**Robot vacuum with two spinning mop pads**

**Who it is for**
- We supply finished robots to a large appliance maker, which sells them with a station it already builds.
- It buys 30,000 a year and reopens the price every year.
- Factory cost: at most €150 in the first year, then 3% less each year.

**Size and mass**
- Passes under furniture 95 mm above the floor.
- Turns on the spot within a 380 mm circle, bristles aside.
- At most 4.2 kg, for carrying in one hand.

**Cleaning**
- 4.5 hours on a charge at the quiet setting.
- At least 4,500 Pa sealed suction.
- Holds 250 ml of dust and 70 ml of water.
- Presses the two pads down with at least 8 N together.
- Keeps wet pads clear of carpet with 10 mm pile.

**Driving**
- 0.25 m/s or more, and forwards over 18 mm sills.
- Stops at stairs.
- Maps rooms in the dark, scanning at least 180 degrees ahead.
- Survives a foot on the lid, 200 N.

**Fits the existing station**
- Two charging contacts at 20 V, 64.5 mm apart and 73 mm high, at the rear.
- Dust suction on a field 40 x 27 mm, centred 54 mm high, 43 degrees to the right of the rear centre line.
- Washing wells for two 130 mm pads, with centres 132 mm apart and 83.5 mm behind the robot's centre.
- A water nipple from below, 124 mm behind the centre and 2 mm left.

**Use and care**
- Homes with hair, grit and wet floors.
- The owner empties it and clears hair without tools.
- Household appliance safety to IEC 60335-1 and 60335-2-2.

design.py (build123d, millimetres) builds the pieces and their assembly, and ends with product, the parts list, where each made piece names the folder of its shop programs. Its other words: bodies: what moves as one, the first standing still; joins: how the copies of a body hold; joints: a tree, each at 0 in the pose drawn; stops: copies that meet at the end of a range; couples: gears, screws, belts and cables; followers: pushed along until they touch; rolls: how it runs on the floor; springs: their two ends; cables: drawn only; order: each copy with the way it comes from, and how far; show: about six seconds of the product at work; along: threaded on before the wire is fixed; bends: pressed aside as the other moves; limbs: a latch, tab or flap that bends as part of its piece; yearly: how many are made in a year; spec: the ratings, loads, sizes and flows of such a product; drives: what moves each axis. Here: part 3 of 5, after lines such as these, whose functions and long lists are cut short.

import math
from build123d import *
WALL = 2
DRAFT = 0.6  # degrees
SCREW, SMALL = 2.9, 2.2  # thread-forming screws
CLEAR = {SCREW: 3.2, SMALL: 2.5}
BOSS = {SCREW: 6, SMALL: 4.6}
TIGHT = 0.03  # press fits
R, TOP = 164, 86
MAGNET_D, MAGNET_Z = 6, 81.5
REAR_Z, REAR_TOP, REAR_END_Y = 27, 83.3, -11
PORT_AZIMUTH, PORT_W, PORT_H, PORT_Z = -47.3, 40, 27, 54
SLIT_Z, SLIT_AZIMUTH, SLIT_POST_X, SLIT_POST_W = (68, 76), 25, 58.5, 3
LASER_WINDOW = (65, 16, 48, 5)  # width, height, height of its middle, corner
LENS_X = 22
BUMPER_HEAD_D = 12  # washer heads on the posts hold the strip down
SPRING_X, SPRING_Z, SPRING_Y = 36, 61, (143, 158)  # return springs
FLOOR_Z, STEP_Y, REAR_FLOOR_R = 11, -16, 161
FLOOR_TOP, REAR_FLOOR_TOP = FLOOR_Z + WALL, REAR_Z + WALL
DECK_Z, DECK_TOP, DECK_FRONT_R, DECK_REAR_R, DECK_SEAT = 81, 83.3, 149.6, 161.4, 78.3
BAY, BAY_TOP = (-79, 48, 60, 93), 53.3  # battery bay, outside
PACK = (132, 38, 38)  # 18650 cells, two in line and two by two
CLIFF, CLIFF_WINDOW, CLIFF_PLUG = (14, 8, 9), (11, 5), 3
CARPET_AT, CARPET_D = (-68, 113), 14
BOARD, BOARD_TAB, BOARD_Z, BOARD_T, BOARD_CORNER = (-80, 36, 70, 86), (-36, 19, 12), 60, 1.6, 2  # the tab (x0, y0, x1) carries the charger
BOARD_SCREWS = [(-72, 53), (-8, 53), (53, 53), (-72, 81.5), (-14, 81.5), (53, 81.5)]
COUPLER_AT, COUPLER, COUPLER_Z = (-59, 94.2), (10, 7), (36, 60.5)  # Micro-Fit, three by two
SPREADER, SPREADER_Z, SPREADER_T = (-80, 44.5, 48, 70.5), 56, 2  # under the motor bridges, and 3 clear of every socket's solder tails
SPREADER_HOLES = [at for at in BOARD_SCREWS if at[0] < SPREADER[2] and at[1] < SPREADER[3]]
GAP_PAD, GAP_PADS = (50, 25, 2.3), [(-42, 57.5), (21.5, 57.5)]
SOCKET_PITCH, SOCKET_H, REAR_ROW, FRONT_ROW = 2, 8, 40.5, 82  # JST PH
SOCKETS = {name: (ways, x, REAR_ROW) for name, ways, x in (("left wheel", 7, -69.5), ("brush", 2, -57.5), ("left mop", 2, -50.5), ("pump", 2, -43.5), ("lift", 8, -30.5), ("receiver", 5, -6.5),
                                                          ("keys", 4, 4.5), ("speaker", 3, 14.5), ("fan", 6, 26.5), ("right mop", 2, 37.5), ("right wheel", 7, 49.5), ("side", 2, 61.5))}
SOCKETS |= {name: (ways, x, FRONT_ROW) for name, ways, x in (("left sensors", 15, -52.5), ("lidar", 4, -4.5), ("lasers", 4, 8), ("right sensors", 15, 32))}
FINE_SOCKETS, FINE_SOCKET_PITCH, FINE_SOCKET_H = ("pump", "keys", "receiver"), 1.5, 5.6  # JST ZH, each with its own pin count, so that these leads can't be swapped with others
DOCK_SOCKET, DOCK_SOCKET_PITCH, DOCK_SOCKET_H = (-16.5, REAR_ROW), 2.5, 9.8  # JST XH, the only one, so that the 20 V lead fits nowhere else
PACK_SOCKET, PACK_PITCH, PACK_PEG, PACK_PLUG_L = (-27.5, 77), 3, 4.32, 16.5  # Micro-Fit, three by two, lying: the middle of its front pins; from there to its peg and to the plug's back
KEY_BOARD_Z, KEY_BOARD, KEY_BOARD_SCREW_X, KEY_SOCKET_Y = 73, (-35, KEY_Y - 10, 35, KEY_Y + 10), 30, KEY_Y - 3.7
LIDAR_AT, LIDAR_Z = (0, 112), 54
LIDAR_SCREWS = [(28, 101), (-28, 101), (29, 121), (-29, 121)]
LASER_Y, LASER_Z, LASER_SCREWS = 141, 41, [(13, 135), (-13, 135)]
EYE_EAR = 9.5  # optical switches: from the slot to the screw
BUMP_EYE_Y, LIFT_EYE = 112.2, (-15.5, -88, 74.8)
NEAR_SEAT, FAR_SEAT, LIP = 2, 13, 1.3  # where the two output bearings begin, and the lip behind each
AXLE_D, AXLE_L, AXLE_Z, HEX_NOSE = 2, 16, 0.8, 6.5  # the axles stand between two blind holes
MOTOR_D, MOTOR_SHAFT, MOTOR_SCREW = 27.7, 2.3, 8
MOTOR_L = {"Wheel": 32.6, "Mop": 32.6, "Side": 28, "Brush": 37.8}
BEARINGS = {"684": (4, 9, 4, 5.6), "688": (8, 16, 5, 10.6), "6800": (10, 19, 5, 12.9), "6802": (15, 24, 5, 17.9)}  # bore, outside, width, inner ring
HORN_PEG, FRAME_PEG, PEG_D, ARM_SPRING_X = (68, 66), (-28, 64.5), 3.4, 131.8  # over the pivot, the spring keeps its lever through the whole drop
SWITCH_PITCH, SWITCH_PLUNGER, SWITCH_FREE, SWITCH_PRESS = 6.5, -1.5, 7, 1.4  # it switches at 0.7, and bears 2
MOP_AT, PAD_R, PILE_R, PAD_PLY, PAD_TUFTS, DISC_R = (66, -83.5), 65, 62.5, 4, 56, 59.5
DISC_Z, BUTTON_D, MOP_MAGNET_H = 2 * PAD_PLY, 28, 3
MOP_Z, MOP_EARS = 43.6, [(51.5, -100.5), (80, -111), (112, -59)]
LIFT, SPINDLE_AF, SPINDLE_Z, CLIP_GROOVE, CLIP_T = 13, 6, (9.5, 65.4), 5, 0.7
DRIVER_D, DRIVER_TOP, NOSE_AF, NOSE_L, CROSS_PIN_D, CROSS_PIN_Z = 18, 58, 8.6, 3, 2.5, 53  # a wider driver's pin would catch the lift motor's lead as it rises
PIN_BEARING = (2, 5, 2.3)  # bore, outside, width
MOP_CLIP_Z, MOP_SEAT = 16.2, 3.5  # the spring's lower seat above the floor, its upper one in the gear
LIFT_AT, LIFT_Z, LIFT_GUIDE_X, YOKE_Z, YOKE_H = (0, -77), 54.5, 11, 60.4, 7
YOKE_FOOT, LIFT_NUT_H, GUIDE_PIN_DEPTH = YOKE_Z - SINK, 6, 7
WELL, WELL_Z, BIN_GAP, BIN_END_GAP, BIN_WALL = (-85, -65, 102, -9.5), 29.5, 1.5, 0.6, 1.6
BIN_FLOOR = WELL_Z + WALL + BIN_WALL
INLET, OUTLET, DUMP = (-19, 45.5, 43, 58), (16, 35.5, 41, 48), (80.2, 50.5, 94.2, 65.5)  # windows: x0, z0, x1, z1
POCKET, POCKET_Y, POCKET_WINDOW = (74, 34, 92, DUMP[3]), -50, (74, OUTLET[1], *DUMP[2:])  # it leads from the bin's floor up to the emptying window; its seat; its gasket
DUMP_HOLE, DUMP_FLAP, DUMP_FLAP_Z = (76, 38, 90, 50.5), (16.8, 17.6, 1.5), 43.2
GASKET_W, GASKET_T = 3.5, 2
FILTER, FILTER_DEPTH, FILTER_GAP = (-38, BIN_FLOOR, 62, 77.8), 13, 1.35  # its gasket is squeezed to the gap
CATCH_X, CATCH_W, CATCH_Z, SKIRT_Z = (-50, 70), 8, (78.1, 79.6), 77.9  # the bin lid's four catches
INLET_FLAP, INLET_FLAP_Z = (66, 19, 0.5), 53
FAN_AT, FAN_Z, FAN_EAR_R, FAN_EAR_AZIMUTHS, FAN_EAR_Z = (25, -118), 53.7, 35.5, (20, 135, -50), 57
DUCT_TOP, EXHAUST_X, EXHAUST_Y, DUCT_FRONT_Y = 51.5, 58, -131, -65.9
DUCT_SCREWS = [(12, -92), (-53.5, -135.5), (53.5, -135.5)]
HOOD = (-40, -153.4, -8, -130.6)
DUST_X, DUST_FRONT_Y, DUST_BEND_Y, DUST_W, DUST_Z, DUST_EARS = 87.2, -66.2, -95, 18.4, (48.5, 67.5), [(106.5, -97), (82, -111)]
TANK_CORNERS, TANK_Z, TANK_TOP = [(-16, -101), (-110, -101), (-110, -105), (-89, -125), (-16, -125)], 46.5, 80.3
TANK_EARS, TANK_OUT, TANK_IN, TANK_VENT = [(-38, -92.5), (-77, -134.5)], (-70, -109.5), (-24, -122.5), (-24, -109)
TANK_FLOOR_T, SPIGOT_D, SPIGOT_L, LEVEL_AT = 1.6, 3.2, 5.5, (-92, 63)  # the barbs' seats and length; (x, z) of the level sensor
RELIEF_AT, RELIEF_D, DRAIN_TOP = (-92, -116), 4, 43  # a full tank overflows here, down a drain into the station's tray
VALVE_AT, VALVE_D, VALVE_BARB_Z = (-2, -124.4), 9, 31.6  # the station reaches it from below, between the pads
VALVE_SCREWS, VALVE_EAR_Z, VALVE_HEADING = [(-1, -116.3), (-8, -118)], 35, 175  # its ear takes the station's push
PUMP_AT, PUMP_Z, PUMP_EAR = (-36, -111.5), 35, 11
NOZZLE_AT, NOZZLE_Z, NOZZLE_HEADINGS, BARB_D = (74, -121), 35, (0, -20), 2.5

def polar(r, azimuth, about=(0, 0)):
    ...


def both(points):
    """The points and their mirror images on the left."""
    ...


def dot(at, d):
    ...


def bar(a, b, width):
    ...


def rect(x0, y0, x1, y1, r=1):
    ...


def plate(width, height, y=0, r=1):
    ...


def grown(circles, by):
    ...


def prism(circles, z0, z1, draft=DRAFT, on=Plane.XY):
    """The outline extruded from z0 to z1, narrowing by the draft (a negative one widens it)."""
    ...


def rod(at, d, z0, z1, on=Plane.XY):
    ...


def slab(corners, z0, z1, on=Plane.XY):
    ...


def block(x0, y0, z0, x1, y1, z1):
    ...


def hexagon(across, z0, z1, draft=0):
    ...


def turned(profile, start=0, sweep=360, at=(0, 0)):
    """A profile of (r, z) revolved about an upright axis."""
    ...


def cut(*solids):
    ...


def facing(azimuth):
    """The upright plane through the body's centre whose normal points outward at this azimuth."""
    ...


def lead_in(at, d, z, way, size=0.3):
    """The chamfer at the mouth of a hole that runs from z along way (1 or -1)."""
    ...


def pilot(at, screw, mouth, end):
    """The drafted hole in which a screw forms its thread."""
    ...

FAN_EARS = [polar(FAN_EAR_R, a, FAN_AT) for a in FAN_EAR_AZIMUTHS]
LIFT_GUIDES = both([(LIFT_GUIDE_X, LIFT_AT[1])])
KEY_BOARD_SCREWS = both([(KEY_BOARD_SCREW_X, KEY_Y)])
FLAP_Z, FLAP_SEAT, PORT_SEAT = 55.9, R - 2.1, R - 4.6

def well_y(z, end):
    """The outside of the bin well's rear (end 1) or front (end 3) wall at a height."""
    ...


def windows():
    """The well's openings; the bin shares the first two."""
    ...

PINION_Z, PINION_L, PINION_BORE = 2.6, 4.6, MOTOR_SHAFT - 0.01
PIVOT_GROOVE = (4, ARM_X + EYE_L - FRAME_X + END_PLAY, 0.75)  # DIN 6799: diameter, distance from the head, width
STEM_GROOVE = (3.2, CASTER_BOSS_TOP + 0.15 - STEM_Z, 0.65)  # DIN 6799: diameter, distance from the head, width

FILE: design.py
def make_mop_disc():
    top, socket = DISC_Z + 2.2, MOP_CLIP_Z - 0.3
    with BuildPart() as disc:
        add(turned([(0, 5), (5.4, 5), (5.45, DISC_Z + 0.2), (BUTTON_D / 2 - 1.7, DISC_Z + 0.2), (BUTTON_D / 2 - 1.6, 3), (BUTTON_D / 2 - 0.1, 3), (BUTTON_D / 2, DISC_Z), (DISC_R, DISC_Z), (DISC_R - 0.1, top - 0.5), (DISC_R - 0.6, top),
                    (DISC_R - 4.4, top), (DISC_R - 4.7, top + 0.6), (DISC_R - 5.7, top + 0.6), (DISC_R - 6, top), (5.4, top), (5.3, socket), (0, socket)]))
        cut(hexagon(SPINDLE_AF + 0.15, SPINDLE_Z[0], socket), rod((0, 0), MAGNET_D + 0.05, SPINDLE_Z[0] - MOP_MAGNET_H, SPINDLE_Z[0]), lead_in((0, 0), 7, socket, -1, 0.4))
        with PolarLocations(math.dist(NOZZLE_AT, MOP_AT), 12):  # the water drips through these
            Cylinder(2.5, 40, mode=Mode.SUBTRACT)
    return disc.part


def pad_ply(radius):
    """Looped microfibre; two plies, half a tuft apart, are sewn together."""
    pitch, root = 360 / PAD_TUFTS, radius - 2.6
    with BuildPart() as ply:
        with BuildSketch():
            with BuildLine():
                for k in range(PAD_TUFTS):
                    ThreePointArc(polar(root, k * pitch), polar(radius, (k + 0.5) * pitch), polar(root, (k + 1) * pitch))
            make_face()
            Circle(BUTTON_D / 2 + 0.2, mode=Mode.SUBTRACT)
        extrude(amount=PAD_PLY)
    return ply.part


def make_pad_back():
    return pad_ply(PAD_R)


def make_pad_pile():
    return pad_ply(PILE_R)


SPINDLE_L = SPINDLE_Z[1] - SPINDLE_Z[0]
SPINDLE_GROOVES = [MOP_CLIP_Z - SPINDLE_Z[0], YOKE_Z + WALL - SPINDLE_Z[0]]  # DIN 6799, size 5
GROOVE_W, SPINDLE_CHAMFER = CLIP_T + 0.05, 0.2


def make_mop_spindle():
    land = SPINDLE_AF / 2 - SPINDLE_CHAMFER
    with BuildPart() as spindle:
        with BuildSketch():
            RegularPolygon(SPINDLE_AF / 2, 6, major_radius=False)
        extrude(amount=SPINDLE_L)
        cut(*[turned([(CLIP_GROOVE / 2, z), (5, z), (5, z + GROOVE_W), (CLIP_GROOVE / 2, z + GROOVE_W)]) for z in SPINDLE_GROOVES],
            *[turned([(land, z), (land + 1.2, z), (land + 1.2, z + way * 1.2)]) for z, way in ((0, 1), (SPINDLE_L, -1))])
        cut(rod((0, CROSS_PIN_Z - SPINDLE_Z[0]), CROSS_PIN_D, -SPINDLE_AF, SPINDLE_AF, Plane.XZ))
    return spindle.part


DRIVER_Z = MOP_Z - NEAR_SEAT + BEARINGS["6800"][2]  # it stands on the bearing's inner ring
DRIVER_PLATE_Z, DRIVER_FLOOR = DRIVER_Z + LIP + 0.3, DRIVER_Z + NOSE_L


def make_mop_driver():
    """A cup on the gear's nose; the bearings on the spindle's cross pin roll in its slot."""
    r, half = DRIVER_D / 2, PIN_BEARING[1] / 2 + 0.1
    flank = [(half, DRIVER_FLOOR), (half + 0.07, DRIVER_TOP - 1.5), (half + 1.2, DRIVER_TOP + 0.1)]
    with BuildPart() as driver:
        add(turned([(0, DRIVER_Z), (6.2, DRIVER_Z), (6.3, DRIVER_PLATE_Z), (r, DRIVER_PLATE_Z), (r - 0.12, DRIVER_TOP), (r - 1.9, DRIVER_TOP), (r - 2, DRIVER_FLOOR), (0, DRIVER_FLOOR)]))
        cut(hexagon(NOSE_AF - TIGHT, DRIVER_Z, DRIVER_FLOOR), slab(flank + [(-x, z) for x, z in flank[::-1]], -DRIVER_D, DRIVER_D, Plane.XZ),
            *[block(0.2 - half, y, DRIVER_PLATE_Z - 0.1, half - 0.2, y + 3, DRIVER_FLOOR + 0.1) for y in (6.4, -9.4)])  # room for the bearings when the pad sinks into a dip
    return driver.part


def make_yoke():
    """It lifts both spindles by their upper clips."""
    (x, y), top, knee = LIFT_AT, YOKE_Z + YOKE_H, 22
    beams = [bar((-knee, y), (knee, y), 10.4)] + [bar((side * knee, y), (side * MOP_AT[0], MOP_AT[1]), 10.4) for side in (1, -1)]
    with BuildPart() as yoke:
        add([prism(beam, YOKE_Z, top) for beam in beams] + [prism(dot(at, 16), YOKE_Z, top) for at in both([MOP_AT])])
        cut(*[prism(grown(beam, -1.8), YOKE_Z + WALL, top, -DRAFT) for beam in beams], *[prism(dot(at, 12.4), YOKE_Z + WALL, top, -DRAFT) for at in both([MOP_AT])])
        add([prism(dot(at, 8.8), YOKE_Z + 1, top) for at in [LIFT_AT]] + [prism(dot(at, 7.4), YOKE_Z + 1, top) for at in LIFT_GUIDES])
        add(prism(bar((LIFT_EYE[0], y - 4.6), (LIFT_EYE[0], LIFT_EYE[1] - 0.6), 1.5), YOKE_Z, YOKE_Z + 2.5))  # the flag cuts the beam 1 before the top
        cut(rod(LIFT_AT, 5 - TIGHT, YOKE_Z, YOKE_Z + LIFT_NUT_H), rod(LIFT_AT, 4.3, YOKE_Z, top), *[rod(at, 3.2, YOKE_Z, top) for at in LIFT_GUIDES], *[rod(at, 8, YOKE_Z, top) for at in both([MOP_AT])])
    return yoke.part


# ======== Air and water

def bin_outline(more=0):
    return grown(rect(WELL[0] + WALL + BIN_END_GAP, WELL[1] + WALL + BIN_GAP, WELL[2] - WALL - BIN_END_GAP, WELL[3] - WALL - BIN_GAP, 3.8), more)


def bin_y(z, end):
    return well_y(z, end) + (WALL + BIN_GAP) * (1 if end == 1 else -1)


def catch_windows():
    return [block(x - CATCH_W / 2 - 0.5, -70, CATCH_Z[0], x + CATCH_W / 2 + 0.5, -5, CATCH_Z[1]) for x in CATCH_X]


def dump_pocket():
    return [prism(rect(*POCKET), 5 - WELL[1], -POCKET_Y, DRAFT, Plane.XZ), prism(rect(*DUMP_HOLE, 2), -POCKET_Y, -POCKET_Y - 3, 0, Plane.XZ)]


def make_bin():
    """300 ml, besides the filter."""
    front = bin_y(FILTER[1], 1) + BIN_WALL + FILTER_GAP + FILTER_DEPTH
    with BuildPart() as box:
        add(prism(bin_outline(), DECK_Z, WELL_Z + WALL))
        cut(prism(bin_outline(-BIN_WALL), DECK_Z, BIN_FLOOR))
        for x, way in ((FILTER[0] - 1.2, 1), (FILTER[2] + 1.2, -1)):  # rails for the filter, whose lips also keep its foam in
            add([prism(bar((x, bin_y(50, 1) + 1.3), (x, front + 0.9), 2.1), BIN_FLOOR - 0.5, FILTER[3] - 1, 0.5), prism(bar((x + way * 0.3, front + 1.05), (x + way * 4.5, front + 1.05), 2.1), BIN_FLOOR - 0.5, FILTER[3] - 1, 0.5)])
        add(prism(rect(POCKET[0] - 1.8, bin_y(BIN_FLOOR, 1) + 0.2, POCKET[2] + 1.8, POCKET_Y + 1.8), BIN_FLOOR - 0.5, POCKET[3] + BIN_WALL))
        cut(*windows()[:2], *dump_pocket(), *catch_windows())
    return box.part


def make_bin_lid():
    with BuildPart() as lid:
        add(prism(bin_outline(0.3), DECK_Z, DECK_TOP - 0.3, 0))
        add(prism(bin_outline(-BIN_WALL - 0.1), DECK_Z, SKIRT_Z))
        cut(prism(bin_outline(-BIN_WALL - 1.4), DECK_Z, SKIRT_Z, -1))
        low, high = CATCH_Z
        barb = [(-0.5, low), (-0.13, low), (0.55, high - 0.7), (0.55, high - 0.45), (-0.2, high + 0.1), (-0.5, high + 0.1)]  # the bin's wall gives way, in and out
        add([slab([(bin_y(high, end) + out * (u - BIN_WALL), z) for u, z in barb], x - CATCH_W / 2, x + CATCH_W / 2, Plane.YZ) for x in CATCH_X for end, out in ((1, -1), (3, 1))])
        add([prism(dot((x, -29), 19), DECK_Z, DECK_Z - 7, 3) for x in (-8, 28)])  # finger wells
        cut(*[prism(dot((x, -29), 15.8), DECK_TOP, DECK_Z - 5.3, 3) for x in (-8, 28)])
    return lid.part


FILTER_SIZE = (FILTER[2] - FILTER[0], FILTER[3] - FILTER[1])
FILTER_ROOM = (FILTER_SIZE[0] - 3.4, FILTER_SIZE[1] - 3.4)
MESH_T, FOAM_T, HEPA_T, LEDGE_W = 0.3, 3, 8, 1.5
PLEATS, PLEAT_PITCH = 16, 2.4  # 215 cm2 of paper: about 2 kPa at 8 l/s


def make_filter_frame():
    """Open toward the dust, at z = 0. The pack lies on a ledge, which leaves room behind it for the air."""
    with BuildPart() as frame:
        add(prism(plate(*FILTER_SIZE, 0, 2.5), 0, FILTER_DEPTH))
        cut(prism(plate(*FILTER_ROOM, 0, 1), MESH_T + FOAM_T + HEPA_T, 0, -DRAFT), prism(plate(*[size - 2 * LEDGE_W for size in FILTER_ROOM], 0, 1), 0, FILTER_DEPTH, 0))
    return frame.part


def sheet_piece(width, height, thickness, corner=1):
    with BuildPart() as piece:
        with BuildSketch():
            RectangleRounded(width, height, corner)
        extrude(amount=thickness)
    return piece.part


def make_filter_mesh():
    return sheet_piece(FILTER_ROOM[0] - 0.1, FILTER_ROOM[1] - 0.1, MESH_T)


def make_filter_foam():
    return sheet_piece(*FILTER_ROOM, FOAM_T)


def make_hepa_filter():
    with BuildPart() as pack:
        add(sheet_piece(*FILTER_ROOM, HEPA_T))
        with BuildSketch(Plane.YZ):  # the pleats run lengthwise, and lead the air to the outlet
            with Locations(*[(PLEAT_PITCH * (k - (PLEATS - 1) / 2), HEPA_T) for k in range(PLEATS)]):
                Polygon((-0.9, 0), (0, 0.8 - HEPA_T), (0.9, 0), align=None)
        extrude(amount=FILTER_ROOM[0] / 2 - LEDGE_W, both=True, mode=Mode.SUBTRACT)
    return pack.part


def gasket(window):
    width, height = window[2] - window[0], window[3] - window[1]
    with BuildPart() as frame:
        with BuildSketch():
            RectangleRounded(width + 2 * GASKET_W, height + 2 * GASKET_W, 2 + GASKET_W)
            RectangleRounded(width, height, 2, mode=Mode.SUBTRACT)
        extrude(amount=GASKET_T)
    return frame.part


def make_inlet_gasket():
    return gasket(INLET)


def make_outlet_gasket():
    return gasket(OUTLET)


def make_dump_gasket():
    return gasket(DUMP)


def make_pocket_gasket():
    return gasket(POCKET_WINDOW)


def make_filter_gasket():
    with BuildPart() as frame:
        with BuildSketch():
            RectangleRounded(*FILTER_SIZE, 2.5)
            RectangleRounded(FILTER_SIZE[0] - 5, FILTER_SIZE[1] - 5, 1, mode=Mode.SUBTRACT)
        extrude(amount=GASKET_T)
    return frame.part


def make_inlet_flap():
    """The air stream lifts it; it falls shut and keeps the dust in the bin."""
    return sheet_piece(*INLET_FLAP)


def make_dump_flap():
    """The station's suction bends it open; it springs shut, and keeps the dust in when the bin is lifted out."""
    return sheet_piece(*DUMP_FLAP)


def ring_piece(outside, bore, thickness):
    with BuildPart() as ring:
        with BuildSketch():
            Circle(outside / 2)
            Circle(bore / 2, mode=Mode.SUBTRACT)
        extrude(amount=thickness)
    return ring.part


FAN_SEAL, FAN_MOUNT, SPEAKER_SEAL = (42, 27, 3), (9.2, 4.2, 2.4), (29, 23, 2)  # outside, bore, thickness
PACK_PAD, SILENCER = (110, 24, 3), (44, 14, 8)


def make_fan_seal():
    return ring_piece(*FAN_SEAL)


def make_fan_mount():
    return ring_piece(*FAN_MOUNT)


def make_speaker_seal():
    return ring_piece(*SPEAKER_SEAL)


def make_pack_pad():
    return sheet_piece(*PACK_PAD)


def make_silencer():
    return sheet_piece(*SILENCER)


def intake_outline(more=0):
    return [grown(rect(OUTLET[0] - 2, FAN_AT[1], OUTLET[2] + 2, DUCT_FRONT_Y, 2.5), more), dot(FAN_AT, 2 * (20 + more))]


def tower_outline(more=0):
    return grown(rect(LIFT_AT[0] - 8.4, LIFT_AT[1] - 7.4, LIFT_AT[0] + 8.4, LIFT_AT[1] + 7.4, 2.8), more)


def duct_window():
    return rect(OUTLET[0] + 0.8, OUTLET[1], OUTLET[2] - 0.8, OUTLET[3], 2)


def duct_rebate():
    """The intake's walls end 1 above the floor, on a gasket."""
    return [prism(o, REAR_FLOOR_TOP, REAR_FLOOR_TOP + 1, 2) for o in intake_outline(0.5)]


def make_duct_gasket():
    with BuildPart() as seal:
        add([prism(o, 0, 1.5, 0) for o in intake_outline(0.3)])
        cut(*[prism(o, 0, 1.5, 0) for o in intake_outline(-2.3)])
    return seal.part


def make_air_duct():
    """Upside down on the rear floor: the fan's intake, the exhaust chamber behind the vents, and the lift motor's tower."""
    foot, roof = REAR_FLOOR_TOP, DUCT_TOP - WALL
    exhaust = rect(-EXHAUST_X, -175, EXHAUST_X, EXHAUST_Y, 3)
    with BuildPart() as duct:
        add([prism(o, foot, DUCT_TOP) for o in intake_outline()] + [prism(exhaust, foot, DUCT_TOP) & prism(dot((0, 0), 2 * REAR_FLOOR_R), foot, DUCT_TOP), prism(tower_outline(), foot, LIFT_Z + WALL)])
        add([prism(dot(at, 7.2), YOKE_FOOT, foot, -DRAFT) for at in LIFT_GUIDES])
        cut(*[prism(o, foot, roof) for o in intake_outline(-WALL)], prism(grown(exhaust, -WALL), foot, roof) - prism(intake_outline()[1], roof, foot), prism(tower_outline(-1.8), foot, LIFT_Z))
        add([prism(dot(at, BOSS[SCREW]), foot, roof + 1, -DRAFT) for at in DUCT_SCREWS[1:]] + [prism(dot(DUCT_SCREWS[0], BOSS[SCREW]), foot, foot + 11.5)])
        add(prism(bar((HOOD[2] - 2, HOOD[1] + 3.4), (HOOD[2] - 2, HOOD[3] - 3.4), 1.6), DUCT_TOP, FAN_Z - 0.1, 1))  # a sill under the fan's outlet
        cut(*duct_rebate(), prism(duct_window(), -DUCT_FRONT_Y - 1, -DUCT_FRONT_Y + 2.5, 0, Plane.XZ), rod(FAN_AT, 27, roof, DUCT_TOP), prism(rect(HOOD[0] + 2.5, HOOD[1] + 2.5, HOOD[2] - 4, HOOD[3] - 3.5, 2), roof, DUCT_TOP, 0),
            prism(rect(-4.5, LIFT_AT[1] - 10, 4.5, LIFT_AT[1] - 3), foot, foot + 4),  # for the lift motor's leads
            rod(FAN_EARS[2], 9, roof, DUCT_TOP), *[pilot(at, SCREW, foot, foot + 10) for at in DUCT_SCREWS], *[prism(dot(at, 3.4), DUCT_TOP, foot + 11.5) for at in DUCT_SCREWS[1:]], rod(LIFT_AT, 4.4, LIFT_Z, YOKE_Z),
            *[rod((x, LIFT_AT[1]), 1.8, LIFT_Z, YOKE_Z) for x in (4.5, -4.5)], *[rod(at, 3 - TIGHT, YOKE_FOOT - GUIDE_PIN_DEPTH, YOKE_FOOT) for at in LIFT_GUIDES], *[prism(dot(at, 3.8), foot, YOKE_FOOT - GUIDE_PIN_DEPTH - 1.5) for at in LIFT_GUIDES])
    return duct.part


FAN_H, FAN_OUTLET = 19, (-38, -33, -15)  # the volute's height; its outlet's end and two sides, from the axis


def make_exhaust_hood():
    top = FAN_Z + FAN_H + 0.03
    with BuildPart() as hood:
        add(prism(rect(HOOD[0], HOOD[1], HOOD[2] + 8, HOOD[3], 4), DUCT_TOP, top + 1.6))
        cut(prism(rect(HOOD[0] + 1.7, HOOD[1] + 1.7, HOOD[2] + 14, HOOD[3] - 1.7, 2.3), DUCT_TOP, top), prism(rect(HOOD[2], -170, 20, -120), DUCT_TOP, TOP, -DRAFT))
    return hood.part


def dust_runs(more=0):
    """The way from the bin to the port, through which the station empties it."""
    return [bar((DUST_X, -50), (DUST_X, DUST_BEND_Y), DUST_W + 2 * more), bar((DUST_X, DUST_BEND_Y), polar(R + 12, PORT_AZIMUTH), DUST_W + 2 * more)]


def dust_ends(z0, z1):
    return prism(rect(0, -120, PORT_SEAT - 1.35, 120), z1, z0, DRAFT, Plane.XY.rotated((0, 0, PORT_AZIMUTH))) & prism(rect(0, -170, 170, DUST_FRONT_Y), z1, z0)


def make_dust_duct():
    low, high = DUST_Z
    with BuildPart() as duct:
        add([prism(run, high, low) & dust_ends(low, high) for run in dust_runs()])
        cut(*[prism(run, high, low + 1.7) for run in dust_runs(-1.7)])
    return duct.part


def make_dust_duct_top():
    low, high = DUST_Z[1], DUST_Z[1] + 1.6
    with BuildPart() as top:
        add([prism(run, low, high, 0) & dust_ends(low, high) for run in dust_runs()])
        add([prism(bar(at, (DUST_X + 4, at[1] + (-4 if at[0] > DUST_X else 8)), 6), low, high, 0) for at in DUST_EARS])
        add([prism(run, low, low - 0.8, 3) & dust_ends(low - 1, low) for run in dust_runs(-1.8)])  # a step locates it for welding
        cut(*[rod(at, CLEAR[SMALL], low, high) for at in DUST_EARS])
    return top.part


def tank_outline(more=0):
    return [(x, y, 4 + more) for x, y in TANK_CORNERS]


def make_tank():
    """80 ml."""
    with BuildPart() as tank:
        add(prism(tank_outline(), TANK_Z + TANK_FLOOR_T, TANK_TOP))
        cut(prism(tank_outline(-1.5), TANK_Z + TANK_FLOOR_T, TANK_TOP - 1.5), rod(TANK_VENT, 2, TANK_TOP - 2, TANK_TOP))  # a membrane covers the vent
    return tank.part


def make_tank_floor():
    top = TANK_Z + TANK_FLOOR_T
    with BuildPart() as floor:
        add([prism(tank_outline(), TANK_Z, top, 0)] + [prism(bar(at, (at[0], -113), 7.4), TANK_Z, top, 0) for at in TANK_EARS])
        add([prism(tank_outline(-1.6), top, top + 1.2, 2) - prism(tank_outline(-2.8), top, top + 1.2, -2)])
        cut(*[rod(at, SPIGOT_D - 0.05, TANK_Z, top) for at in (TANK_OUT, TANK_IN)], rod(RELIEF_AT, RELIEF_D, TANK_Z, top), *[rod(at, CLEAR[SCREW], TANK_Z, top) for at in TANK_EARS])
    return floor.part

# ======== Boards and springs

def board_corners(box, tab=None):
    x0, y0, x1, y1 = box
    return [(x0, y0), *([(tab[0], y0), tab[:2], (tab[2], tab[1]), (tab[2], y0)] if tab else []), (x1, y0), (x1, y1), (x0, y1)]


def board_piece(corners, screws):
    with BuildPart() as board:
        with BuildSketch() as shape:
            Polygon(*corners, align=None)
            fillet(shape.vertices(), BOARD_CORNER)
            with Locations(*screws):
                Circle(CLEAR[SMALL] / 2, mode=Mode.SUBTRACT)
        extrude(amount=BOARD_T)
    return board.part


def make_main_board():
    with BuildPart() as board:
        add(board_piece(board_corners(BOARD, BOARD_TAB), BOARD_SCREWS))
        cut(rod((PACK_SOCKET[0], PACK_SOCKET[1] + PACK_PEG), 3, 0, BOARD_T))
    return board.part


def make_key_board():
    return board_piece(board_corners(KEY_BOARD), KEY_BOARD_SCREWS)


def make_heat_spreader():
    x0, y0, x1, y1 = SPREADER
    with BuildPart() as spreader:
        with BuildSketch():
            with Locations(((x0 + x1) / 2, (y0 + y1) / 2)):
                RectangleRounded(x1 - x0, y1 - y0, 3)
            with Locations(*SPREADER_HOLES):
                Circle(2.5, mode=Mode.SUBTRACT)
        extrude(amount=SPREADER_T)
    return spreader.part


def make_gap_pad():
    return sheet_piece(*GAP_PAD)


# Wire, outside, active coils, free length, fitted length
ARM_SPRING = (0.7, 7.4, 35, 37.5, round(math.dist(HORN_PEG, FRAME_PEG) - PEG_D, 1))  # 12.8 N: 6.5 N at the wheel, which is a little less than it carries while mopping, and 4.9 N at full drop
MOP_SPRING = (0.6, 8.8, 8, 40, round(MOP_Z - MOP_SEAT - MOP_CLIP_Z - CLIP_T, 1))  # 4.3 N; with its own weight, 5 N on each pad
BUMPER_SPRING = (0.4, 4.6, 12, 19.5, SPRING_Y[1] - SPRING_Y[0])  # 1.1 N


def coil(wire, outside, coils, free, fitted):
    return ring_piece(outside, outside - 2 * wire, fitted)


def make_arm_spring():
    return coil(*ARM_SPRING)


def make_mop_spring():
    return coil(*MOP_SPRING)


def make_bumper_spring():
    return coil(*BUMPER_SPRING)


# ======== Bought parts

def pan_screw(d, length, head, height, point):
    with BuildPart() as screw:
        add(turned([(0, height), (0.33 * head, height), (head / 2, 0.55 * height), (head / 2, 0), (d / 2, 0), (d / 2, point - length), (d / 2 - 0.5 * point, -length), (0, -length)]))
        cut(*[block(-a, -b, 0.5 * height, a, b, height) for a, b in ((0.27 * min(head, 2 * d), 0.11 * d), (0.11 * d, 0.27 * min(head, 2 * d)))])
    return screw.part


def make_screw():
    return pan_screw(SCREW, 9.5, 5.5, 2.4, 2.3)


def make_small_screw():
    return pan_screw(SMALL, 6.5, 4.2, 1.83, 1.76)


def make_flange_screw():
    return pan_screw(SCREW, 9.5, 9, 2.2, 2.3)


def make_bumper_screw():
    return pan_screw(SCREW, 9.5, BUMPER_HEAD_D, 2.2, 2.3)


def make_shoulder_screw():
    """Its shoulder seats on the boss, and leaves the fan's rubber ring squeezed by a sixth."""
    with BuildPart() as screw:
        add([pan_screw(SCREW, 12, 8, 2.2, 2.3), rod((0, 0), 4, -4, 0)])
    return screw.part


def make_motor_screw():
    return pan_screw(2.5, 5, 5, 2.1, 0.4)  # this and the lift motor's screws are fitted with thread locker


def make_lift_screw():
    return pan_screw(1.6, 4, 3.2, 1.3, 0.3)


def dowel(d, length):
    with BuildPart() as pin:
        Cylinder(d / 2, length, align=(Align.CENTER, Align.CENTER, Align.MIN))
        chamfer(pin.edges().filter_by(GeomType.CIRCLE), 0.1 * d)
    return pin.part


def make_axle():
    return dowel(AXLE_D, AXLE_L)


def make_caster_axle():
    return dowel(3, 18)


def make_cross_pin():
    """Its thinner ends carry the bearings."""
    bore, _, width = PIN_BEARING
    with BuildPart() as pin:
        add([rod((0, 0), CROSS_PIN_D, width, DRIVER_D - width), rod((0, 0), bore, 0, DRIVER_D)])
    return pin.part


def make_pin_bearing():
    bore, outside, width = PIN_BEARING
    return ring_piece(outside, bore, width)


def make_guide_pin():
    return dowel(3, 28)


def make_magnet(height=2):
    with BuildPart() as magnet:
        Cylinder(MAGNET_D / 2, height, align=(Align.CENTER, Align.CENTER, Align.MIN))
        chamfer(magnet.edges().filter_by(GeomType.CIRCLE), 0.2)
    return magnet.part


def e_clip(groove, outside, thickness):
    with BuildPart() as clip:
        with BuildSketch():
            Circle(outside / 2)
            Circle(groove / 2, mode=Mode.SUBTRACT)
            Rectangle(outside, 0.82 * groove, align=(Align.MIN, Align.CENTER), mode=Mode.SUBTRACT)
        extrude(amount=thickness)
    return clip.part


def make_spindle_clip():
    return e_clip(CLIP_GROOVE, 11, CLIP_T)


def make_pivot_clip():
    return e_clip(PIVOT_GROOVE[0], 9, CLIP_T)


def make_stem_clip():
    return e_clip(STEM_GROOVE[0], 7, 0.6)


def make_lift_nut():
    return ring_piece(5, 4, LIFT_NUT_H)


def inner_ring(size):
    bore, _, width, inner = BEARINGS[size]
    return ring_piece(inner, bore, width)


def outer_ring(size):
    _, outside, width, inner = BEARINGS[size]
    with BuildPart() as ring:
        add(ring_piece(outside, inner + 0.1, width))
        cut(*[rod((0, 0), outside - 0.6 * (outside - inner) / 2 - 0.6, z, z + 0.3) for z in (0, width - 0.3)])  # the seals lie a little deeper
    return ring.part


def make_motor(train):
    """Its face lies on z = 0; the wheel motor has an encoder board with a plug on its tail."""
    length = MOTOR_L[train]
    with BuildPart() as motor:
        add(rod((0, 0), MOTOR_D, 5.5 - length, 0))
        fillet(motor.edges().group_by(Axis.Z)[-1], 0.9)
        add([rod((0, 0), MOTOR_D - 1, -length, 5.5 - length), rod((0, 0), 10, 0, 2), rod((0, 0), 10, -length - 1.5, -length)] + [block(-1.4, y - 0.2, -length - 3.3, 1.4, y + 0.2, -length) for y in (9, -9)])
        if train == "Wheel":
            add([rod((0, 0), 25, -length - 2.7, -length - 1.5), block(7, -5.5, -length - 6.5, 11, 5.5, -length - 2.7)])
        cut(rod((0, 0), MOTOR_SHAFT + 0.06, -length - 3, 2), *[rod((0, y), 2.5, -4.5, 0) for y in (MOTOR_SCREW, -MOTOR_SCREW)])
    return motor.part


def make_motor_shaft(train):
    """Its tail shows at the back, and stands on an anvil while the pinion is pressed on."""
    length = MOTOR_L[train]
    with BuildPart() as shaft:
        add(rod((0, 0), MOTOR_SHAFT, -length - (6 if train == "Wheel" else 1.5), PINION_Z + PINION_L + 0.3))
        chamfer(shaft.edges().group_by(Axis.Z)[-1], 0.2)
        if train == "Wheel":
            add(rod((0, 0), 12, -length - 6, -length - 3.6))  # the encoder's magnet
    return shaft.part


LEAD_SCREW_L = 24


def make_lift_motor():
    with BuildPart() as motor:
        add([block(-6, -5, -9, 6, 5, 0), rod((0, 0), 12, -24, -9) & block(-6, -5, -24, 6, 5, -9), block(-4, -0.7, -25, 4, 0.7, -24)])
        cut(rod((0, 0), 3.06, -6, 0), *[rod((x, 0), 1.6, -2.6, 0) for x in (4.5, -4.5)])
    return motor.part


def make_lead_screw():
    with BuildPart() as shaft:
        add([rod((0, 0), 3, -5.9, 1), rod((0, 0), 4, 1, LEAD_SCREW_L)])
        chamfer(shaft.edges().group_by(Axis.Z)[-1], 0.4)
    return shaft.part


def make_fan():
    """Its inlet lies on z = 0."""
    (end, far, near), ear = FAN_OUTLET, FAN_EAR_Z - FAN_Z
    scroll = [(0, 0, 28.6), (-2, -3, 30)]
    with BuildPart() as fan:
        add([prism(scroll, 0, FAN_H, 0), block(end, far, 0, -2, near, FAN_H), prism(dot((0, 0), 38), FAN_H, FAN_H + 6.6, 8)])
        add([prism(bar(polar(FAN_EAR_R, a), polar(26, a), 8.4), ear, ear + 2, 0) for a in FAN_EAR_AZIMUTHS])
        cut(prism(grown(scroll, -1.6), 1.5, FAN_H - 1.5, 0), block(end, far + 1.6, 1.5, -2, near - 1.6, FAN_H - 1.5), rod((0, 0), 24, 0, 1.5), rod((0, 0), 3.06, FAN_H - 2, FAN_H + 5),
            *[rod(polar(FAN_EAR_R, a), 4.3, ear, ear + 2) for a in FAN_EAR_AZIMUTHS])
    return fan.part


def make_impeller():
    with BuildPart() as impeller:
        add([rod((0, 0), 50, FAN_H - 4.5, FAN_H - 3), rod((0, 0), 3, FAN_H - 4, FAN_H + 4.9), rod((0, 0), 50, 2.5, 3.6) - rod((0, 0), 24, 2.5, 3.6)])
        add([prism(bar(polar(12.5, a), polar(24, a + 42), 1.2), 3.6, FAN_H - 4.5, 0) for a in range(0, 360, 40)])
    return impeller.part


def make_lidar():
    screws = [(x - LIDAR_AT[0], y - LIDAR_AT[1]) for x, y in LIDAR_SCREWS]
    with BuildPart() as base:
        add([prism([(*at, 4) for at in screws], 0, 2.5, 0), rod((0, 0), 47, 0, 8), block(-5, -24.5, 1, 5, -20, 6)])
        cut(rod((0, 0), 12.1, 2, 8), *[rod(at, CLEAR[SCREW], 0, 2.5) for at in screws])
    return base.part


def make_lidar_head():
    with BuildPart() as head:
        add([rod((0, 0), 43, 8.6, 23.6), rod((0, 0), 12, 2.05, 8.6)])
        fillet(head.edges().group_by(Axis.Z)[-1], 1.5)
        cut(*[rod((x, sum(SLIT_Z) / 2 - LIDAR_Z), 7, 17, 25, facing(90)) for x in (5.5, -5.5)])  # sender and receiver
    return head.part


def make_laser_module():
    with BuildPart() as module:
        add([prism(rect(-29, LASER_Y, 29, LASER_Y + 11, 2), LASER_Z, LASER_Z + 12.6, 0), prism(rect(-17, LASER_Y - 9.5, 17, LASER_Y + 3, 2), LASER_Z, LASER_Z + WALL, 0)])
        add([rod((x, LASER_WINDOW[2]), 8, LASER_Y + 10, LASER_Y + 12.2, facing(90)) for x in (LENS_X, 0, -LENS_X)])
        cut(*[rod(at, CLEAR[SMALL], LASER_Z, LASER_Z + WALL) for at in LASER_SCREWS])
    return module.part


def make_cliff_sensor():
    with BuildPart() as sensor:
        add(prism(plate(*CLIFF[:2], 0, 1.5), 0, CLIFF[2], 0))
        cut(*[rod((x, 0), 4, 0, 1) for x in (3, -3)], block(-3.5, -1.8, CLIFF[2] - CLIFF_PLUG, 3.5, 1.8, CLIFF[2]))  # two eyes; the plug's socket
    return sensor.part


def make_carpet_sensor():
    with BuildPart() as sensor:
        add([rod((0, 0), CARPET_D, 0, 10), block(-3, -2, 10, 3, 2, 13)])
    return sensor.part


def make_wall_sensor():
    return sheet_piece(22, 9, 4)


def make_dock_receiver():
    return sheet_piece(20, 9, 4)


def make_optical_switch():
    """The beam crosses the slot at the origin; the slot opens toward +y."""
    with BuildPart() as switch:
        add([block(-5.5, -6, -3, 5.5, 2, 3), prism(bar((4, 0), (EYE_EAR, 0), 5), -1, 1, 0) & block(0, -6, -3, 20, 2.4, 3)])
        cut(block(-1.7, -3, -3, 1.7, 3, 3), rod((EYE_EAR, 0), CLEAR[SMALL], -1, 1))
    return switch.part


def make_drop_switch():
    with BuildPart() as case:
        add([block(-6.4, -1.5, 0, 6.4, 5, 5.8)] + [block(x - 0.25, -5, 2.3, x + 0.25, -1.5, 3.5) for x in (-5.08, 0, 5.08)])
        cut(*[rod((k * SWITCH_PITCH / 2, 0), 2, 0, 5.8) for k in (1, -1)], rod((SWITCH_PLUNGER, 2.9), 1.7, -5, -1.4, Plane.XZ))
    return case.part


def make_drop_plunger():
    with BuildPart() as plunger:
        add(rod((SWITCH_PLUNGER, 2.9), 1.6, -SWITCH_FREE, -3.5, Plane.XZ))
    return plunger.part


TACT_SWITCH_W = 6  # body, both ways
TACT_SWITCH_H = 4.3  # height of the button's top over the board
TACT_SWITCH_HB = 3.5  # height of the body over the board
TACT_SWITCH_BUTTON = 3.5  # button diameter
TACT_SWITCH_RIM = 4.3  # height of the button's round part; below H if a square head for a cap stands on it
TACT_SWITCH_SQ = 0.0  # side of the square head, 0 if none
TACT_SWITCH_PX = 8  # terminals apart along x, middle of hole or pad
TACT_SWITCH_PY = 4.5  # terminals apart along y
TACT_SWITCH_LEG = 0.7  # terminal width
TACT_SWITCH_PIN = 0  # terminal length below the board's top, 0 for surface mount
TACT_SWITCH_SPAN = 9  # width over the terminals


def make_tact_switch_body():
    side, pin = TACT_SWITCH_W / 2, TACT_SWITCH_PX / 2
    leg = [(side - 0.3, 1), (side - 0.3, 1.3), (side + 0.7, 1.3), (side + 0.7, 0.3), (TACT_SWITCH_SPAN / 2, 0.3), (TACT_SWITCH_SPAN / 2, 0), (side + 0.4, 0), (side + 0.4, 1)]
    if TACT_SWITCH_PIN:  # kinked, so that it holds in the board until it is soldered
        leg = [(side - 0.3, 1), (side - 0.3, 1.3), (pin + 0.15, 1.3), (pin + 0.15, 0), (TACT_SWITCH_SPAN / 2, -1), (pin + 0.15, -2), (pin + 0.1, -TACT_SWITCH_PIN),
               (pin - 0.1, -TACT_SWITCH_PIN), (pin - 0.15, -2), (TACT_SWITCH_SPAN / 2 - 0.3, -1), (pin - 0.15, 0), (pin - 0.15, 1)]
    with BuildPart() as body:
        with Locations((0, 0, (TACT_SWITCH_HB - 0.4) / 2)):
            Box(TACT_SWITCH_W, TACT_SWITCH_W, TACT_SWITCH_HB - 0.4)
        with Locations((0, 0, TACT_SWITCH_HB - 0.2)):
            Box(TACT_SWITCH_W - 0.3, TACT_SWITCH_W - 0.3, 0.4)  # the steel cover
        with Locations(*[(s * 0.38 * TACT_SWITCH_W, t * 0.38 * TACT_SWITCH_W, TACT_SWITCH_HB + 0.1) for s in (-1, 1) for t in (-1, 1)]):
            Cylinder(0.07 * TACT_SWITCH_W, 0.2)  # the pegs that rivet it on
        with Locations((0, 0, TACT_SWITCH_HB)):
            Cylinder(TACT_SWITCH_BUTTON / 2 + 0.1, 2.6, mode=Mode.SUBTRACT)
        for y in (-TACT_SWITCH_PY / 2, TACT_SWITCH_PY / 2):
            with BuildSketch(Plane.XZ.offset(y)):
                with BuildLine():
                    Polyline(*leg, close=True)
                make_face()
                mirror(about=Plane.YZ)
            extrude(amount=TACT_SWITCH_LEG / 2, both=True)
    return body.part


def make_tact_switch_button():
    with BuildPart() as button:
        with Locations((0, 0, TACT_SWITCH_HB - 0.8)):
            Cylinder(TACT_SWITCH_BUTTON / 2, TACT_SWITCH_RIM - TACT_SWITCH_HB + 0.8, align=(Align.CENTER, Align.CENTER, Align.MIN))
        chamfer(button.faces().sort_by(Axis.Z)[-1].edges(), 0.15)
        if TACT_SWITCH_SQ:
            with Locations((0, 0, (TACT_SWITCH_RIM + TACT_SWITCH_H) / 2)):
                Box(TACT_SWITCH_SQ, TACT_SWITCH_SQ, TACT_SWITCH_H - TACT_SWITCH_RIM)  # a cap presses onto it
    return button.part


SPEAKER_D = 28  # outside diameter
SPEAKER_H = 5  # depth over all
SPEAKER_RIM = 2  # width of the gasket on the rim
SPEAKER_RIM_H = 0.6  # gasket thickness
SPEAKER_TRAY = 2.6  # basket depth, rim to floor
SPEAKER_FLOOR = 22  # diameter of the basket's floor
SPEAKER_CUP = 13.5  # magnet cup diameter
SPEAKER_VENT = 2.2  # vents in the floor


def make_speaker_basket():
    a, b, g = SPEAKER_D / 2 - SPEAKER_RIM - 0.8, SPEAKER_FLOOR / 2, -SPEAKER_RIM_H
    with BuildPart() as basket:
        with BuildSketch(Plane.XZ):  # 0.5 mm sheet, pressed to a tray with a flat rim
            with BuildLine():
                Polyline((0, -SPEAKER_TRAY), (b, -SPEAKER_TRAY), (a, g), (SPEAKER_D / 2, g), (SPEAKER_D / 2, g - 0.5), (a + 0.5, g - 0.5), (b + 0.4, -SPEAKER_TRAY - 0.5), (0, -SPEAKER_TRAY - 0.5), close=True)
            make_face()
        revolve(axis=Axis.Z)
        with PolarLocations((SPEAKER_CUP + SPEAKER_FLOOR) / 4, 6):
            Cylinder(SPEAKER_VENT / 2, 100, mode=Mode.SUBTRACT)
        with Locations((0, 0, -SPEAKER_H)):
            Cylinder(SPEAKER_CUP / 2, SPEAKER_H - SPEAKER_TRAY, align=(Align.CENTER, Align.CENTER, Align.MIN))  # the magnet in its cup
        fillet(basket.edges().group_by(Axis.Z)[0], 0.5)
    return basket.part


def make_speaker_cone():
    a, g, c = SPEAKER_D / 2 - SPEAKER_RIM, -SPEAKER_RIM_H, SPEAKER_CUP * 0.36
    roll, low = 0.07 * SPEAKER_D, -SPEAKER_TRAY + 0.6
    with BuildPart() as cone:
        with BuildSketch(Plane.XZ):  # rim, roll, cone and dome: one curve drawn twice, 0.25 mm apart
            with BuildLine():
                for up in (0, 0.25):
                    Line((a - 0.02, g + up), (a - 0.8, g + up))
                    ThreePointArc((a - 0.8, g + up), (a - 0.8 - roll / 2, g + up + 0.1 * roll), (a - 0.8 - roll, g + up))
                    Line((a - 0.8 - roll, g + up), (c, low + up))
                    ThreePointArc((c, low + up), (c / 2, low + up + 0.19 * c), (0, low + up + 0.25 * c))
                Line((a - 0.02, g), (a - 0.02, g + 0.25))
                Line((0, low + 0.25 * c), (0, low + 0.25 * c + 0.25))
            make_face()
        revolve(axis=Axis.Z)
    return cone.part


def make_speaker_gasket():
    with BuildPart() as gasket:
        Cylinder(SPEAKER_D / 2, SPEAKER_RIM_H, align=(Align.CENTER, Align.CENTER, Align.MAX))
        Cylinder(SPEAKER_D / 2 - SPEAKER_RIM, SPEAKER_RIM_H, align=(Align.CENTER, Align.CENTER, Align.MAX), mode=Mode.SUBTRACT)
    return gasket.part


def make_speaker_terminals():
    wide = (SPEAKER_FLOOR - SPEAKER_CUP) / 2 - 0.6
    with BuildPart() as terminals:
        with Locations((0, -(SPEAKER_FLOOR + SPEAKER_CUP) / 4, -SPEAKER_TRAY - 0.5)):
            Box(SPEAKER_CUP * 0.38, wide, 0.6, align=(Align.CENTER, Align.CENTER, Align.MAX))
        with Locations((-SPEAKER_CUP * 0.1, -(SPEAKER_FLOOR + SPEAKER_CUP) / 4, -SPEAKER_TRAY - 1.1), (SPEAKER_CUP * 0.1, -(SPEAKER_FLOOR + SPEAKER_CUP) / 4, -SPEAKER_TRAY - 1.1)):
            Cylinder(min(wide, SPEAKER_CUP * 0.2) * 0.4, 0.2, align=(Align.CENTER, Align.CENTER, Align.MAX))  # solder
    return terminals.part


def make_socket(ways):
    """With its plug in place; the row of pins runs along x."""
    half = (ways - 1) * SOCKET_PITCH / 2
    with BuildPart() as socket:
        add([block(-half - 1.95, -2.8, 0, half + 1.95, 1.7, 6), block(-half - 1.5, -2.4, 6, half + 1.5, 1.2, SOCKET_H)])
        cut(block(-half + 0.5, 1.2, 2.5, half - 0.5, 1.7, 6))  # the keyway
    return socket.part


def make_fine_socket(ways):
    """With its plug in place; the row of pins runs along x."""
    half = (ways - 1) * FINE_SOCKET_PITCH / 2
    with BuildPart() as socket:
        add([block(-half - 1.5, -2.2, 0, half + 1.5, 1.3, 4.5), block(-half - 1.3, -1.8, 4.5, half + 1.3, 0.9, FINE_SOCKET_H)])
        cut(block(-half, 0.9, 2, half, 1.3, 4.5))  # the keyway
    return socket.part


def socket_piece(name):
    return f"{'Fine socket' if name in FINE_SOCKETS else 'Socket'} {SOCKETS[name][0]} way"


def socket_pitch(name):
    return FINE_SOCKET_PITCH if name in FINE_SOCKETS else SOCKET_PITCH


def make_dock_socket():
    half = DOCK_SOCKET_PITCH / 2
    with BuildPart() as socket:
        add([block(-half - 2.45, -3.4, 0, half + 2.45, 2.35, 7), block(-half - 1.8, -2.6, 7, half + 1.8, 1.6, DOCK_SOCKET_H)])
        cut(*[block(x - 0.7, 1.6, 3, x + 0.7, 2.35, 7) for x in (half, -half)])  # the keyways
    return socket.part


def make_pack_socket():
    """With its plug in place; the leads leave toward +y."""
    half = PACK_PITCH + 3.3
    with BuildPart() as socket:
        add([block(-half, -1, 0, half, 8.9, 7.4), block(1.4 - half, 8.9, 0.3, half - 1.4, PACK_PLUG_L, 7.1), block(-1.7, 6, 7.1, 1.7, PACK_PLUG_L - 2, 9), block(2.8 - half, -3.4, 0, half - 2.8, -1, 5.6), rod((0, PACK_PEG), 2.8, -3, 0)])
    return socket.part


def make_pack_coupler():
    """Both halves, mated; its flange lies on the bay's roof, and two ears spring out under it."""
    half, (low, high), roof = COUPLER[0] / 2, COUPLER_Z, BAY_TOP - WALL - 0.05
    with BuildPart() as coupler:
        add([prism(plate(*COUPLER, 0, 0.4), low, high, 0), prism(plate(COUPLER[0] + 3, COUPLER[1] + 2), BAY_TOP, BAY_TOP + 1, 0)])
        add([slab([(side * half, roof - 3), (side * (half + 0.6), roof), (side * half, roof)], -1.5, 1.5, Plane.XZ) for side in (1, -1)])
    return coupler.part


def make_side_socket():
    half = 1.5 * SOCKET_PITCH
    with BuildPart() as socket:
        add([block(-half - 1.95, -6.25, 0, half + 1.95, 1.35, 4.8), block(-half - 1.5, -8.2, 0.6, half + 1.5, -6.25, 4.2)])
    return socket.part


def make_battery():
    with BuildPart() as pack:
        Box(*PACK, align=(Align.CENTER, Align.CENTER, Align.MIN))
        fillet(pack.edges().filter_by(Axis.X), 9)
    return pack.part


def make_pump():
    """It lies along x. The inlet points to -x; the outlet, on its side, ends in a tee."""
    with BuildPart() as pump:
        add([rod((0, 1.2), 12, -6, 16, Plane.YZ), block(-18, -7, -5.5, -5, 7, 8), prism(bar((0, -PUMP_EAR), (0, PUMP_EAR), 6), 0, 1.6, 0)] + [block(15, y - 0.2, 0.4, 17.5, y + 0.2, 2) for y in (3.5, -3.5)])
        add([rod((2, -3.4), BARB_D, -22, -18, Plane.YZ), rod((-12, 5), BARB_D, 7, 14, Plane.XZ), rod((-14, 5), BARB_D + 0.2, -18, -6, Plane.YZ)])
        cut(*[rod((0, y), CLEAR[SMALL], 0, 1.6) for y in (PUMP_EAR, -PUMP_EAR)])
    return pump.part


def make_nozzle():
    """A barbed elbow; its knurled stem points down through the floor. Its orifice takes 16 kPa in the pump's bursts and the longer tube 0.7 more than the shorter,
    so both pads get the same; its duckbill keeps the tubes full between the bursts."""
    with BuildPart() as nozzle:
        add([rod((0, 0), BARB_D, REAR_Z - NOZZLE_Z, 0), block(-2, -2, 0, 2, 2, 4), rod((0, 2), BARB_D, 2, 6, Plane.YZ)])
        cut(rod((0, 0), 1.2, REAR_Z - NOZZLE_Z + 1, 2.8), rod((0, 0), 0.4, REAR_Z - NOZZLE_Z, 0), rod((0, 2), 1.1, 0, 6, Plane.YZ))
    return nozzle.part


def make_tank_barb():
    """Pressed in from inside the tank, so that the water holds it on its head; it takes the 1.5 x 3 tube."""
    r, top = SPIGOT_D / 2, TANK_FLOOR_T
    with BuildPart() as barb:
        add(turned([(0.65, top + 0.5), (r + 0.7, top + 0.5), (r + 0.7, top), (r, top), (r, 0), (1, -0.4), (1, 2.5 - SPIGOT_L), (BARB_D / 2 + 0.1, 2.5 - SPIGOT_L), (0.9, -SPIGOT_L), (0.65, -SPIGOT_L)]))
    return barb.part


def make_relief_valve():
    """A duckbill; flange and bead grip the tank's floor."""
    r, top = RELIEF_D / 2, TANK_FLOOR_T
    with BuildPart() as valve:
        add(turned([(0, top + 0.8), (r + 1, top + 0.8), (r + 1, top), (r + 0.03, top), (r + 0.03, 0), (r + 0.35, 0), (r - 0.3, -1.5), (0.8, -6), (0, -6)]))
        cut(prism(dot((0, 0), RELIEF_D - 1.4), top + 0.8, -5, 7))
    return valve.part


def make_level_sensor():
    return sheet_piece(10, 28, 2)


def make_vent_membrane():
    return sheet_piece(8, 8, 0.2, 3)


def make_refill_valve():
    screws, top = [(x - VALVE_AT[0], y - VALVE_AT[1]) for x, y in VALVE_SCREWS], VALVE_EAR_Z + 1.6
    with BuildPart() as valve:
        add([rod((0, 0), VALVE_D, REAR_Z, VALVE_EAR_Z), prism(dot((0, 0), VALVE_D + 0.6) + [(*at, 2.6) for at in screws], VALVE_EAR_Z, top, 0), rod((0, VALVE_BARB_Z), BARB_D, 0, 9, facing(VALVE_HEADING))])
        cut(prism(dot((0, 0), 7), REAR_Z, REAR_Z + 3, 25), rod((0, 0), 2, REAR_Z, VALVE_BARB_Z + 1), rod((0, VALVE_BARB_Z), 1.4, 0, 9, facing(VALVE_HEADING)), *[rod(at, CLEAR[SMALL], VALVE_EAR_Z, top) for at in screws])
    return valve.part


# ======== Where each copy stands, what it moves with, and when it goes in

PLACES, BODIES = {}, {"frame": []}
JOINS, JOINTS, COUPLES, DRIVES, STOPS, FOLLOWERS, SPRINGS, LIMBS, ORDER = [], [], [], [], [], [], [], [], []
UP, DOWN, AHEAD, BEHIND, RIGHT, LEFT = (0, 0, 1), (0, 0, -1), (0, 1, 0), (0, -1, 0), (1, 0, 0), (-1, 0, 0)
OVER = Rot(180, 0, 0)
HANDS = {1: "right", -1: "left"}


def fit(piece, place=Location(), body="frame"):
    """Notes a copy, and gives its name."""
    PLACES.setdefault(piece, []).append(place)
    BODIES.setdefault(body, []).append(name := f"{piece}-{len(PLACES[piece])}")
    return name


def handed(place, side):
    """The same place on the left, for a piece that is symmetric about its own XZ plane."""
    plane, flip = Plane(place), lambda v: (side * v.X, v.Y, v.Z)
    return Plane(flip(plane.origin), x_dir=flip(plane.x_dir), z_dir=flip(plane.z_dir)).location


def pointing(at, way, across=RIGHT):
    return Plane(at, x_dir=across, z_dir=way).location


def put(copies, way=None, travel=40):
    return {"put": [copies] if isinstance(copies, str) else list(copies)} | ({"from": [round(v, 4) for v in way], "travel": travel} if way else {})


def group(name, steps, way, travel=90):
    """Built aside, then put in."""
    return [{"group": name, "steps": steps}, put("@" + name, way, travel)]


def screws(piece, places, z, way=UP, body="frame"):
    return put([fit(piece, pointing((*at, z), way), body) for at in places], way, 14)


def joint(name, kind, on, at, axis, moves=None, **more):
    JOINTS.append({"name": name, "type": kind, "on": on, "moves": moves or name, "at": [round(v, 4) for v in at], "axis": [round(v, 4) for v in axis], **more})


def join(kind, first, *others):
    JOINS.extend([first, other, kind] for other in others)


def flap_limb(name, copy, size, angle, root=3.5):
    """A rubber flap is glued along one edge only, and bends beside it."""
    (width, height, thickness), place = size, Plane(PLACES[copy.removesuffix("-1")][0])
    LIMBS.append({"name": name, "of": copy, "box": [[-width, -height, -1], [width, height / 2 - root, thickness + 1]],
                  "at": [round(v, 4) for v in place.from_local_coords((0, height / 2 - root, thickness))], "axis": [round(v, 4) for v in -place.x_dir], "range": [0, angle]})


def bearing(size, place, carrier, shaft):
    return fit(f"Bearing {size} outer", place, carrier), fit(f"Bearing {size} inner", place, shaft)
